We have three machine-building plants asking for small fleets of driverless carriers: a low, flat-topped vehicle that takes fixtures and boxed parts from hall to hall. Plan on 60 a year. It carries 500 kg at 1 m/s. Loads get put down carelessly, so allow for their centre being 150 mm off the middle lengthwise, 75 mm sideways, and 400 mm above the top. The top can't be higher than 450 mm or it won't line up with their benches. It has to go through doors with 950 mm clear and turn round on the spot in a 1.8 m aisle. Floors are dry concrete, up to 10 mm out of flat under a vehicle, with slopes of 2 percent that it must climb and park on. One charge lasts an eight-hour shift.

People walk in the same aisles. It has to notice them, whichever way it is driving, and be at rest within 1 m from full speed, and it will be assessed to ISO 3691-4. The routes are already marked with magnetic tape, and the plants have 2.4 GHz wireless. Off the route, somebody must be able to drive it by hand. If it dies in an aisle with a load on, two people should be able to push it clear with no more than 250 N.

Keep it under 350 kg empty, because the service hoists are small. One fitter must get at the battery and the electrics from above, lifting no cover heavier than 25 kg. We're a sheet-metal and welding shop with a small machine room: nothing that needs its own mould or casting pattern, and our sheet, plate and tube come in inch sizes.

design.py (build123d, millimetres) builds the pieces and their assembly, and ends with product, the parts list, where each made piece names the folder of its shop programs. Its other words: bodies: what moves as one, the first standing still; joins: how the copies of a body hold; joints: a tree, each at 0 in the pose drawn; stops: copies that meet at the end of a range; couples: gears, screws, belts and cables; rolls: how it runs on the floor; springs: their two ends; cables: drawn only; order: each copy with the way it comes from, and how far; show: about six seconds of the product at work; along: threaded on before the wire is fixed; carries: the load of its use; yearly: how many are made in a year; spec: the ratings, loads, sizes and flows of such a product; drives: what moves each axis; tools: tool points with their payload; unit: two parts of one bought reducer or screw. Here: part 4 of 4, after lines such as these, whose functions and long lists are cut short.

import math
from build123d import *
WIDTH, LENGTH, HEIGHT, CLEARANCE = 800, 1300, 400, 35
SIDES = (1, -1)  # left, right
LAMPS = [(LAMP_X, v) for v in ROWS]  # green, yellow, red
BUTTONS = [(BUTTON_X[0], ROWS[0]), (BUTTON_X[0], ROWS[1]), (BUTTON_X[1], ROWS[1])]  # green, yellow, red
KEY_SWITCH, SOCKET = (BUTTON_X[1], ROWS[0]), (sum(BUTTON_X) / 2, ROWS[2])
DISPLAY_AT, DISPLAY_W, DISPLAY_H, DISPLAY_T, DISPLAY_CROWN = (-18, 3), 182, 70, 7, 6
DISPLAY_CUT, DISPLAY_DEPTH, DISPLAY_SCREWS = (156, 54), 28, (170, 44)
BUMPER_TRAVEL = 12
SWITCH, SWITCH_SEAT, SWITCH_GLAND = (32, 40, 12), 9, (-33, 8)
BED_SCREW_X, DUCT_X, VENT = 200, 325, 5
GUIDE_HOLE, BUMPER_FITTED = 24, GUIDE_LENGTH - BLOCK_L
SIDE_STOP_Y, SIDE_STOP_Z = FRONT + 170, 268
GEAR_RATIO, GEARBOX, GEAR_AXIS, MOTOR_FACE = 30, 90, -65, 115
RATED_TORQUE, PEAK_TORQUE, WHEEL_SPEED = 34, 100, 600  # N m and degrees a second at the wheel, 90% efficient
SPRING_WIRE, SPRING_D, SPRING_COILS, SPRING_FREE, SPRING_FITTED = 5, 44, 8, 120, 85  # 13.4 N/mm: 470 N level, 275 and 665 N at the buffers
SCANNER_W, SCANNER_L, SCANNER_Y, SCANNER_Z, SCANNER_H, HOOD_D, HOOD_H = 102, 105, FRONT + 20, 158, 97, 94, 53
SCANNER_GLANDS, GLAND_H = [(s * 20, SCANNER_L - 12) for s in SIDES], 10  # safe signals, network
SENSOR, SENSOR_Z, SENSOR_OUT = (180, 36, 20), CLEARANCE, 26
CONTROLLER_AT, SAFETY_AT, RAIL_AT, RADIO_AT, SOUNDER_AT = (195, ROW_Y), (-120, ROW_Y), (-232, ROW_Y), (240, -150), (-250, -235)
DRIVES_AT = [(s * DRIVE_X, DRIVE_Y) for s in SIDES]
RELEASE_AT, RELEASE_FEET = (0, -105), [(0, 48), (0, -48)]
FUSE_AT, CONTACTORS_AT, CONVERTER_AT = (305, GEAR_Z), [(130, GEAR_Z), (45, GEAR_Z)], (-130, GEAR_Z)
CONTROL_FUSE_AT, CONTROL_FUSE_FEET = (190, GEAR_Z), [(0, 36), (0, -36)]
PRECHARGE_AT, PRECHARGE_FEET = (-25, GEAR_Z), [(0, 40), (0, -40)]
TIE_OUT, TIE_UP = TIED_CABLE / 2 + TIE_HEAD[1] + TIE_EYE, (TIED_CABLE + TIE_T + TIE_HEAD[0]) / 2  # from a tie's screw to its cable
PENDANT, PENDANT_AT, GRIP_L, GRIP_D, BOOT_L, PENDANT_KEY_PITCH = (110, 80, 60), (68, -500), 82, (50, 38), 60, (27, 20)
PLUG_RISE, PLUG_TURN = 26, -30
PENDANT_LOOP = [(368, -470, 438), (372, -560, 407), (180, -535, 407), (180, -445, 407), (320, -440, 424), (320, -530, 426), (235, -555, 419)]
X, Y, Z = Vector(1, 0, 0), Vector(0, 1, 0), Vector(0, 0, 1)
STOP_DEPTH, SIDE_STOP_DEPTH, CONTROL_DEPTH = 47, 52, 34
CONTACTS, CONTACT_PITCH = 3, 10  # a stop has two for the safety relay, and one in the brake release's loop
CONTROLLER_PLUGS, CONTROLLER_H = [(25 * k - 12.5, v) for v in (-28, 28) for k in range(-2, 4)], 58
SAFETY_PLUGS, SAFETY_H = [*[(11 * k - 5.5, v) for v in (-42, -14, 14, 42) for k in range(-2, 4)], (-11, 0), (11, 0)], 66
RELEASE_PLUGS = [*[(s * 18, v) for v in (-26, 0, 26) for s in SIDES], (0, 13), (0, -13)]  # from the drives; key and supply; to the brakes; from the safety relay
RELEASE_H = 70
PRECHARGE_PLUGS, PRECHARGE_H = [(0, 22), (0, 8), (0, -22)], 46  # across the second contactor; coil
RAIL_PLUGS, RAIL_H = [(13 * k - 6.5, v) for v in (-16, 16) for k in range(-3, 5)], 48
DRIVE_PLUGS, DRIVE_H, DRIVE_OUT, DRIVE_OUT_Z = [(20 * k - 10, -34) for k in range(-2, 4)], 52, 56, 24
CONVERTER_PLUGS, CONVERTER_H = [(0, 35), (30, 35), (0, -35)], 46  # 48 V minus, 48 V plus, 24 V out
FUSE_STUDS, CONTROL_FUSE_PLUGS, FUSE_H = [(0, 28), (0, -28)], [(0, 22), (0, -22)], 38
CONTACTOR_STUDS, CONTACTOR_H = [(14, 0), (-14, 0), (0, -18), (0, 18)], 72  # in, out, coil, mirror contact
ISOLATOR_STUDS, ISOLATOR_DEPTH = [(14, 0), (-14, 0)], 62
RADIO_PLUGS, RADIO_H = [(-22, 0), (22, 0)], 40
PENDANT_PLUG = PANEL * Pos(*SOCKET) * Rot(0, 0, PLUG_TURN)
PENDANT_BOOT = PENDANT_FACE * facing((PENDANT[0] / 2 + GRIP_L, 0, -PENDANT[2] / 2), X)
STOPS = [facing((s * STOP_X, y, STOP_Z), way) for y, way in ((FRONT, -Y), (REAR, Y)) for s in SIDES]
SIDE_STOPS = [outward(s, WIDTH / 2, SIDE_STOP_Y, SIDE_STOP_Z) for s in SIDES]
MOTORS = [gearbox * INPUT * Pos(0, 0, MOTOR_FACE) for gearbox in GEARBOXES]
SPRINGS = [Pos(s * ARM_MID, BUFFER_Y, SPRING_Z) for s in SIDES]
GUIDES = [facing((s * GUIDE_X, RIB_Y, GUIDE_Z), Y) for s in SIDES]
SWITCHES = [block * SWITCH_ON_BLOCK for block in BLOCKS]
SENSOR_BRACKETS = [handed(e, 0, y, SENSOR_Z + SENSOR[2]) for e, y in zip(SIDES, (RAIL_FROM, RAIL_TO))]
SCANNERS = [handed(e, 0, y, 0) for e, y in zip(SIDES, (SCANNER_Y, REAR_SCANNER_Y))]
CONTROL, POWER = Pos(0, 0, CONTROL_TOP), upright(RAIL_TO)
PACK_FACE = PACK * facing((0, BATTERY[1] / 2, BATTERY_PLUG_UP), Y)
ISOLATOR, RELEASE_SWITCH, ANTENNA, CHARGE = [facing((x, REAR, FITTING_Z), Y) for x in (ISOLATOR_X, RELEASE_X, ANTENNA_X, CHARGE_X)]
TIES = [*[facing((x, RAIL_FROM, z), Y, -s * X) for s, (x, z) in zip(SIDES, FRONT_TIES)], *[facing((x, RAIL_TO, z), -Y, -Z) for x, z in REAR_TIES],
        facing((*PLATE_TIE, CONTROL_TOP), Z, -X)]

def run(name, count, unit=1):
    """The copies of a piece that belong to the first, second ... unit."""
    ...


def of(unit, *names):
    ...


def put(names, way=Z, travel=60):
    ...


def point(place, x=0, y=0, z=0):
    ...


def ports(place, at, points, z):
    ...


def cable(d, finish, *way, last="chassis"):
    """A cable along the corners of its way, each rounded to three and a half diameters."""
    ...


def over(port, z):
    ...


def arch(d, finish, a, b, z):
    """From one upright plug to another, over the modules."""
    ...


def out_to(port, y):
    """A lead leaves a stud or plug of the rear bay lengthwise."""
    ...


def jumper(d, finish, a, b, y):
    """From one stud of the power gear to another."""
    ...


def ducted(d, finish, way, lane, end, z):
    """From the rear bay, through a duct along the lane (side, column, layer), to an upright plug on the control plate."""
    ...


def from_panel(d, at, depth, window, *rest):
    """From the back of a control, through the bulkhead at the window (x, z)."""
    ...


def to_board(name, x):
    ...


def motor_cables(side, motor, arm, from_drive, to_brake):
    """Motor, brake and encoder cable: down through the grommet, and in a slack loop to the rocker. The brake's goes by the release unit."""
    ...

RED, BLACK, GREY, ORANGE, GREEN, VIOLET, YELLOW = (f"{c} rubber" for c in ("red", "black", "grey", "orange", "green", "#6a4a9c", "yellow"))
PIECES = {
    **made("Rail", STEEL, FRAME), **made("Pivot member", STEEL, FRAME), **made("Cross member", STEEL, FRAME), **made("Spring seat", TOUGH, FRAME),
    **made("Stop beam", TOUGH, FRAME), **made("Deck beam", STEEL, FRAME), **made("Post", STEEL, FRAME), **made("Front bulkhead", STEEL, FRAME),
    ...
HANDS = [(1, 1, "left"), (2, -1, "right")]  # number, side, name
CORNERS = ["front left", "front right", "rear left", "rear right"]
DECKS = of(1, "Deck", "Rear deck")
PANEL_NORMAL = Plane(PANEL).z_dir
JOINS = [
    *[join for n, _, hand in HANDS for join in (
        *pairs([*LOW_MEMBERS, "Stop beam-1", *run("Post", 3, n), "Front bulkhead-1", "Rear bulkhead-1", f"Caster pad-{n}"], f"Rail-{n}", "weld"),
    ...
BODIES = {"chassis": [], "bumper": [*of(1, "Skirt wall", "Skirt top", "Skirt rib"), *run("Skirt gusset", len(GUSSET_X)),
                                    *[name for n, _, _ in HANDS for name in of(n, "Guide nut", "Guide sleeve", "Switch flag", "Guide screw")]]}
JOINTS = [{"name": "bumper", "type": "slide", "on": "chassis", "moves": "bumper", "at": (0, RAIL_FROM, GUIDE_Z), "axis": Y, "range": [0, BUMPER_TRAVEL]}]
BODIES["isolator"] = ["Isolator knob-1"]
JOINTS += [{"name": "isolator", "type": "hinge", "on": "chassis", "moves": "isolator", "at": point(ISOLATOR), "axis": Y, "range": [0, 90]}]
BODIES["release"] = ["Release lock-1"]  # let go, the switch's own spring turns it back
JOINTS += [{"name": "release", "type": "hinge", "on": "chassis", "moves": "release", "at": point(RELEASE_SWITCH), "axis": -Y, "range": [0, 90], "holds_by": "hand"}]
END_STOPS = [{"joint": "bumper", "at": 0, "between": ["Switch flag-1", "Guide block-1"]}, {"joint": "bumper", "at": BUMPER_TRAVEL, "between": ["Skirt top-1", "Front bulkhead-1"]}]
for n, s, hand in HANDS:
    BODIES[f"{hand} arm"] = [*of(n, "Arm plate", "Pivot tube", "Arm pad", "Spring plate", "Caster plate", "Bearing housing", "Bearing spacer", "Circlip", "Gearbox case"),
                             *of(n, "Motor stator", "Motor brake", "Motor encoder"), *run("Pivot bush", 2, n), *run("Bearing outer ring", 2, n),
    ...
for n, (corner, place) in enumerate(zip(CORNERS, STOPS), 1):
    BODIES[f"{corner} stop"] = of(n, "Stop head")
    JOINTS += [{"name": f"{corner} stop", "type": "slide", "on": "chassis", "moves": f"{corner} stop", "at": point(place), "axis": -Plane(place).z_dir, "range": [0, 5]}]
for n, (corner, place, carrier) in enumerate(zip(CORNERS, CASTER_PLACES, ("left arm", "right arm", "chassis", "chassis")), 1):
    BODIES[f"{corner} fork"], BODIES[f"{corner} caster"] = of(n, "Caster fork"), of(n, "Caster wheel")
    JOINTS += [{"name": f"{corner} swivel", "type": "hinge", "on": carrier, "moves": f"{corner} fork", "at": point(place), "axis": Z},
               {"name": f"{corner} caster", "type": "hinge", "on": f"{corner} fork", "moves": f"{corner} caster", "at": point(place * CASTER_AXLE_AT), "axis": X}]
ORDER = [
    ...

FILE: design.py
    put([*of(1, "Pendant case", "Pendant face", "Pendant red key", "Pendant guard", "Pendant stop", "Pendant boot"), *run("Pendant key", 8)]),
    put("Pendant plug-1", PANEL_NORMAL),
]

CONTROLLER, SAFETY = ports(CONTROL, CONTROLLER_AT, CONTROLLER_PLUGS, CONTROLLER_H), ports(CONTROL, SAFETY_AT, SAFETY_PLUGS, SAFETY_H)
TERMINALS, RADIO = ports(CONTROL, RAIL_AT, RAIL_PLUGS, RAIL_H), ports(CONTROL, RADIO_AT, RADIO_PLUGS, RADIO_H)
DRIVES = [ports(CONTROL, at, DRIVE_PLUGS, DRIVE_H) for at in DRIVES_AT]

FUSE, CONVERTER = ports(POWER, FUSE_AT, FUSE_STUDS, FUSE_H), ports(POWER, CONVERTER_AT, CONVERTER_PLUGS, CONVERTER_H)
CONTROL_FUSE, TIED = ports(POWER, CONTROL_FUSE_AT, CONTROL_FUSE_PLUGS, FUSE_H), [point(place, TIE_OUT, 0, TIE_UP) for place in TIES]
CONTACTORS = [ports(POWER, at, CONTACTOR_STUDS, CONTACTOR_H) for at in CONTACTORS_AT]
MAIN_SWITCH, POLES = ports(ISOLATOR, (0, 0), ISOLATOR_STUDS, -ISOLATOR_DEPTH), ports(PACK_FACE, (0, 0), [(14, 0), (-14, 0), (0, 0)], 44)
PACK_DATA, PACK_CHARGE = ports(PACK_FACE, (0, 0), [(90, 0), (-90, 0)], 12)
SENSORS = [point(place, 0, SENSOR_OUT + SENSOR[1] / 2, -SENSOR[2] / 2) for place in SENSOR_BRACKETS]
FRONT_GLANDS, REAR_GLANDS = [ports(place, (0, 0), SCANNER_GLANDS, SCANNER_Z + SCANNER_H + GLAND_H) for place in SCANNERS]
RELEASE, PRECHARGE = ports(CONTROL, RELEASE_AT, RELEASE_PLUGS, RELEASE_H), ports(POWER, PRECHARGE_AT, PRECHARGE_PLUGS, PRECHARGE_H)
STOP_ENDS, RELEASE_ENDS = [point(place, z=-STOP_DEPTH) for place in STOPS], ports(RELEASE_SWITCH, (0, 0), [(s * CONTACT_PITCH, 0) for s in SIDES], -STOP_DEPTH)
LUG = Z * 5  # a second, thin lead on a stud

# Rails: 48 V from the battery through the 60 A fuse, the isolator and two contactors in series to the terminal rail (16 mm2), and on through a 20 A fuse
#   to each servo drive (two cores of 2.5 mm2; a motor takes 11 A rated, 32 A for a second). The precharge unit bridges the second contactor with 22 ohm
#   (2.4 A) for half a second before that closes. Behind the isolator a 4 A fuse feeds the converter, whose 24 V, 5 A (3.5 A are used)
#   go to the terminal rail and through 2 A fuses to controller, safety relay, the drives' logic, release unit and interface board; these feed their own
#   sensors, the brakes, the display and the radio. 5 V, 0.1 A, from the board's regulator for its logic. The charge socket takes 20 A to the battery's fused port.
# Nothing on board exceeds 60 V, so there is no protective earth: both poles float, and the casters' treads lead static away.
# Motors, brakes and encoders: each has its own cable from its servo drive, which hands the encoder's signals on to the safety relay.
#   Drives, guide sensors and the battery's monitor are on the controller's CAN bus.
# Safety relay: four end stops, two side stops, pendant's stop, bumper switches, both scanners, key switch and brake release come in two-channel, as do the
#   reset button and the mirror contacts of contactors and brake relays; unplugged, the pendant needs a bridging plug. It watches speed and direction, and picks
#   the scanner and field for them: 1.2 m at full speed, 0.3 m at 0.3 m/s or turning on the spot, and, for the front scanner only, 0.15 m at the 0.05 m/s of docking. The field ahead is never off.
#   It stops the vehicle without controller, bus or drives: it drops both torque enables, and two force-guided relays in the release unit that cut the brakes' leads.
#   A stop button, the bumper, overspeed or a fault does so at once, and the brakes bite within 0.08 s; all but the bumper open the contactors too.
#   A warning field goes to the controller, which slows down. At a protective field the drives ramp down, and the relay follows the ramp on both encoders:
#   it cuts at rest, or at once if a wheel runs 0.1 m/s faster than the ramp allows.
#   With the key on pendant, the hold-to-run keys back it away from a broken field or a pressed bumper at 0.3 m/s or less.
# Brake release: the key switch on the tail springs back, so the brakes are open only while its key is held. Turned on the move, it is one more stop button.
#   The release unit's own battery feeds the release relay through the key and, in series, the third contact of all six stops, looped at the safety relay's
#   terminals; so each stop closes the brakes, also with the isolator off or the pack flat. That relay waits 2 s, and the brakes need 0.9 s from full speed.
#   While there is 24 V it also needs the safety relay's leave, given at rest and taken away by the bumper, the pendant's stop, a broken field ahead or 0.3 m/s.
#   The vehicle is then pushed: about 110 N empty, 200 N loaded.
# Lamps, sounder, buttons (start, pause and reset, halt) and key switch (automatic or pendant) go to the interface board, which talks RS-485 to the controller,
#   as do display and pendant. The drives' 30 W of heat leave through the control plate and the open underside, so there is no fan.
# Over the control plate the leads are laced into looms; each is drawn by itself
CABLES = [
    jumper(8, RED, POLES[0], FUSE[1], 480), jumper(8, RED, FUSE[0], MAIN_SWITCH[1], 555), jumper(8, RED, MAIN_SWITCH[0], CONTACTORS[0][0], 530),
    jumper(8, RED, CONTACTORS[0][1], CONTACTORS[1][0], 535), jumper(4, RED, MAIN_SWITCH[0] + LUG, CONTROL_FUSE[1], 570),
    jumper(4, RED, CONTROL_FUSE[0], CONVERTER[1], 548), jumper(4, BLACK, POLES[2], CONVERTER[0], 564), jumper(8, BLACK, PACK_CHARGE, point(CHARGE, 0, 0, -36), 465),
    jumper(3, RED, PRECHARGE[0], CONTACTORS[1][0] + LUG, 548), jumper(3, RED, PRECHARGE[1], CONTACTORS[1][1] + LUG, 557),
    jumper(3, YELLOW, CONTACTORS[0][3], CONTACTORS[1][3] + X * 3, 556),
    ducted(8, RED, out_to(CONTACTORS[1][1], 510), (-1, 0, 0), TERMINALS[9], 330), ducted(8, BLACK, out_to(POLES[1], 490), (-1, 1, 0), TERMINALS[1], 330),
    ducted(6, GREY, out_to(CONVERTER[2], 560), (-1, -1, 0), TERMINALS[4], 342),
    *[ducted(4, YELLOW, out_to(CONTACTORS[k][2], 526 - 7 * k), (-1, -k, 2), SAFETY[19 - k], 338 - 6 * k) for k in (0, 1)],
    ducted(3, YELLOW, [*out_to(CONTACTORS[1][3] - X * 3, 543), (-60, 543, 345)], (-1, 1, 2), SAFETY[14], 380),
    ducted(3, YELLOW, out_to(PRECHARGE[2], 575), (-1, 1, 1), SAFETY[15], 386),
    ducted(5, YELLOW, out_to(STOP_ENDS[3], 552), (-1, -1, 1), SAFETY[12], 366), ducted(5, YELLOW, out_to(STOP_ENDS[2], 545), (1, -1, 2), SAFETY[17], 378),
    *[ducted(6, finish, [gland, over(gland, 306), (gland.X, 499, 306)], lane, end, z)
      for gland, finish, lane, end, z in zip(REAR_GLANDS, (YELLOW, GREEN), ((-1, 0, 1), (1, 0, 0)), (SAFETY[13], CONTROLLER[10]), (373, 330))],
    ducted(4, GREY, out_to(RELEASE_ENDS[0], 518), (1, 1, 2), RELEASE[2], 345), ducted(4, YELLOW, out_to(RELEASE_ENDS[1], 510), (1, -1, 1), SAFETY[16], 385),
    ducted(6, VIOLET, out_to(PACK_DATA, 468), (1, -1, 0), CONTROLLER[9], 340), ducted(5, BLACK, [*out_to(point(ANTENNA, 0, 0, -14), 560), (-120, 490, 245)], (1, 0, 2), RADIO[1], 310),
    ducted(5, VIOLET, [*out_to(SENSORS[1], 570), (80, 570, 110), (80, 570, TIED[2].Z), TIED[2] - X * 30, over(TIED[3] + X * 125, TIED[3].Z), (DUCT_X + 10, 590, 215)],
           (1, 1, 0), CONTROLLER[5], 335),
    *[cable(8, RED, a, over(a, z), (a.X + 30, -275, z), over(b, z), b) for a, b, z in ((TERMINALS[10], DRIVES[1][1], 342), (TERMINALS[11], DRIVES[0][1], 354))],
    *[cable(4, GREY, a, over(a, z), (a.X + 20, -282, z), over(b, z), b) for a, b, z in ((TERMINALS[13], DRIVES[1][2], 322), (TERMINALS[12], DRIVES[0][2], 362))],
    cable(4, GREY, TERMINALS[8], over(TERMINALS[8], 315), (-170, RELEASE[3].Y, 345), over(RELEASE[3], 345), RELEASE[3]),
    arch(5, GREY, TERMINALS[14], CONTROLLER[7], 352), arch(5, GREY, TERMINALS[7], SAFETY[6], 328), cable(4, GREY, TERMINALS[15], over(TERMINALS[15], 345), *to_board("supply", 0)),
    arch(5, VIOLET, CONTROLLER[6], DRIVES[0][5], 325), arch(5, VIOLET, DRIVES[0][0], DRIVES[1][5], 315), arch(5, GREEN, CONTROLLER[8], RADIO[0], 325),
    *[arch(4, finish, SAFETY[20 + 2 * k + j], drive[3 + j], 328 + 5 * (2 * k - j)) for k, drive in enumerate(DRIVES[::-1]) for j, finish in enumerate((YELLOW, GREEN))],
    arch(4, YELLOW, SAFETY[24], RELEASE[6], 358),  # two safe outputs to the brakes' cut-off relays
    arch(4, YELLOW, SAFETY[25], RELEASE[7], 350),  # the loop through the six stops, and the leave to release
    arch(5, YELLOW, SAFETY[11], CONTROLLER[11], 368), cable(4, VIOLET, CONTROLLER[0], over(CONTROLLER[0], 330), *to_board("bus", 0)),
    cable(3, GREY, point(CONTROL, SOUNDER_AT[0] + 14, SOUNDER_AT[1], 32), (SOUNDER_AT[0] + 14, SOUNDER_AT[1], 300), (-12, SOUNDER_AT[1], 300), *to_board("sounder", 0)),
    *[lead for (n, s, hand), motor in zip(HANDS, MOTORS) for lead in motor_cables(s, motor, f"{hand} arm", RELEASE[n - 1], RELEASE[n + 3])],
    cable(5, VIOLET, SENSORS[0], SENSORS[0] + Y * 33, (TIED[4].X, -525, 170), TIED[4] - Y * 85, TIED[4] + Y * 28, over(TIED[4] + Y * 28, 320), over(CONTROLLER[1], 320), CONTROLLER[1]),
    arch(6, GREEN, FRONT_GLANDS[0], CONTROLLER[4], 347), arch(6, YELLOW, FRONT_GLANDS[1], SAFETY[7], 345),
    *[lead for (_, s, _), stop, side_stop, gland, tie, used in zip(HANDS, STOP_ENDS, SIDE_STOPS, [point(place, 0, SWITCH_GLAND[0], SWITCH[2] + SWITCH_GLAND[1]) for place in SWITCHES],
                                                                  TIED, (SAFETY[5:2:-1], SAFETY[:3])) for lead in (
        cable(5, YELLOW, *out_to(stop, -490), over(used[0], 376), used[0]),
        cable(5, YELLOW, point(side_stop, 0, 0, -SIDE_STOP_DEPTH), (s * 300, SIDE_STOP_Y, SIDE_STOP_Z), (s * 300, SIDE_STOP_Y, 362), over(used[1], 362), used[1]),
        cable(5, YELLOW, gland, over(gland, 135), tie - Z * 35, over(tie, 353), over(used[2], 353), used[2]))],
    *[from_panel(3, at, CONTROL_DEPTH, (at[0], 322 + 0.8 * at[1]), *to_board("lamps", 5 * k - 5)) for k, at in enumerate(LAMPS)],
    *[from_panel(3, at, CONTROL_DEPTH, (at[0], 322 + 0.8 * at[1]), *to_board("buttons", 5 * k - 8)) for k, at in enumerate([*BUTTONS, KEY_SWITCH])],
    *[from_panel(3, (u, v + 4), CONTROL_DEPTH, (u, 327 + 0.8 * v), (u, -440, z), over(plug, z), plug) for (u, v), plug, z in ((BUTTONS[1], SAFETY[9], 380), (KEY_SWITCH, SAFETY[10], 372))],
    from_panel(4, (SOCKET[0] + 3, SOCKET[1]), 20, (SOCKET[0] + 3, 298), over(CONTROLLER[3], 340), CONTROLLER[3]),
    from_panel(4, (SOCKET[0] - 3, SOCKET[1]), 20, (SOCKET[0] - 3, 298), (SOCKET[0] - 3, -440, 386), over(SAFETY[8], 386), SAFETY[8]),
    from_panel(4, (-88, DISPLAY_AT[1]), DISPLAY_DEPTH, (-88, 322), over(CONTROLLER[2], 338), CONTROLLER[2]),
    cable(12, BLACK, point(PENDANT_BOOT, 0, 0, BOOT_L), *PENDANT_LOOP, point(PENDANT_PLUG, 0, 120, PLUG_RISE - 4), point(PENDANT_PLUG, 0, 18, PLUG_RISE)),
]

product = {
    "name": "Low flat-deck load-carrying AGV",
    "yearly": 60,
    "pieces": PIECES,
    "bodies": BODIES,
    "joins": JOINS,
    "joints": JOINTS,
    "stops": END_STOPS,
    "couples": [{"follows": f"{hand} rotor", "drive": f"{hand} wheel", "ratio": s * GEAR_RATIO, "between": of(n, "Gearbox input", "Gearbox output"), "unit": True} for n, s, hand in HANDS],
    # With 500 kg in the middle the drive wheels grip with 1,100 N at a friction of 0.38, and with 840 N at the least. Rolling and 0.3 m/s2 take 390 N; the drives give 680 N rated.
    # Swinging the casters round on the spot takes 260 N m for a moment; the treads hold 300 N m, and the drives give 187 rated, 550 peak.
    # The brakes give 900 N, and park it on 3 per cent. From a stop button they take 0.52 m, and 220 J each.
    # Docking, the scanner's field reaches 110 mm past the stop heads, and the vehicle stands within 25 mm. The bumper guards below the scanner's plane:
    # it trips within 4 mm at about 100 N, and 4 mm of response and 1 mm of braking leave 3 mm of its stroke.
    "drives": [{"joint": f"{hand} wheel", "by": of(n, "Motor stator", "Motor rotor"), "rated": RATED_TORQUE, "peak": PEAK_TORQUE, "speed": WHEEL_SPEED, "brake": True}
               for n, _, hand in HANDS],
    "springs": [*[{"copy": f"Bumper spring-{n}", "from": ["chassis", point(place, z=BUMPER_FITTED)], "to": ["bumper", point(place)]} for n, place in enumerate(GUIDES, 1)],
                *[{"copy": f"Rocker spring-{n}", "from": ["chassis", point(place, z=SPRING_FITTED)], "to": [f"{hand} arm", point(place)]} for (n, _, hand), place in zip(HANDS, SPRINGS)]],
    "rolls": {"along": -Y, "wheels": [*[[f"{hand} wheel", f"Wheel tread-{n}"] for n, _, hand in HANDS], *[[f"{corner} caster", f"Caster wheel-{n}"] for n, corner in enumerate(CORNERS, 1)]]},
    # The load's centre lies within 200 of the middle lengthwise and 100 sideways, and at most 500 above the deck. With it furthest forward and highest,
    # the rear casters still bear 260 N in an emergency stop; at rest they lift only with the load's centre 380 ahead of the middle.
    "tools": [{"on": "Deck-1", "at": (0, 0, HEIGHT), "payload_kg": 500}],
    "carries": [{"on": DECKS, "newtons": 4905}],
    "cables": CABLES,
    "order": ORDER,
    "show": [{"move": {"roll": 900}, "seconds": 2}, {"move": {"bumper": BUMPER_TRAVEL, "front left stop": 5}, "seconds": 0.5},
             {"move": {"bumper": 0, "front left stop": 0}, "seconds": 0.5}, {"move": {f"{corner} swivel": 180 for corner in CORNERS}, "seconds": 1},
             {"move": {"roll": 0}, "seconds": 2}],
    "spec": {"size": [1378, 842, None], "grams": 300000, "volts": 48, "watts": 850, "run_hours": 8,  # the mass is an estimate; a shift averages 260 W
             "loads": [{"joint": "bumper", "newtons": 250}, *[{"joint": f"{hand} wheel", "newton_metres": PEAK_TORQUE} for _, _, hand in HANDS]]},
}
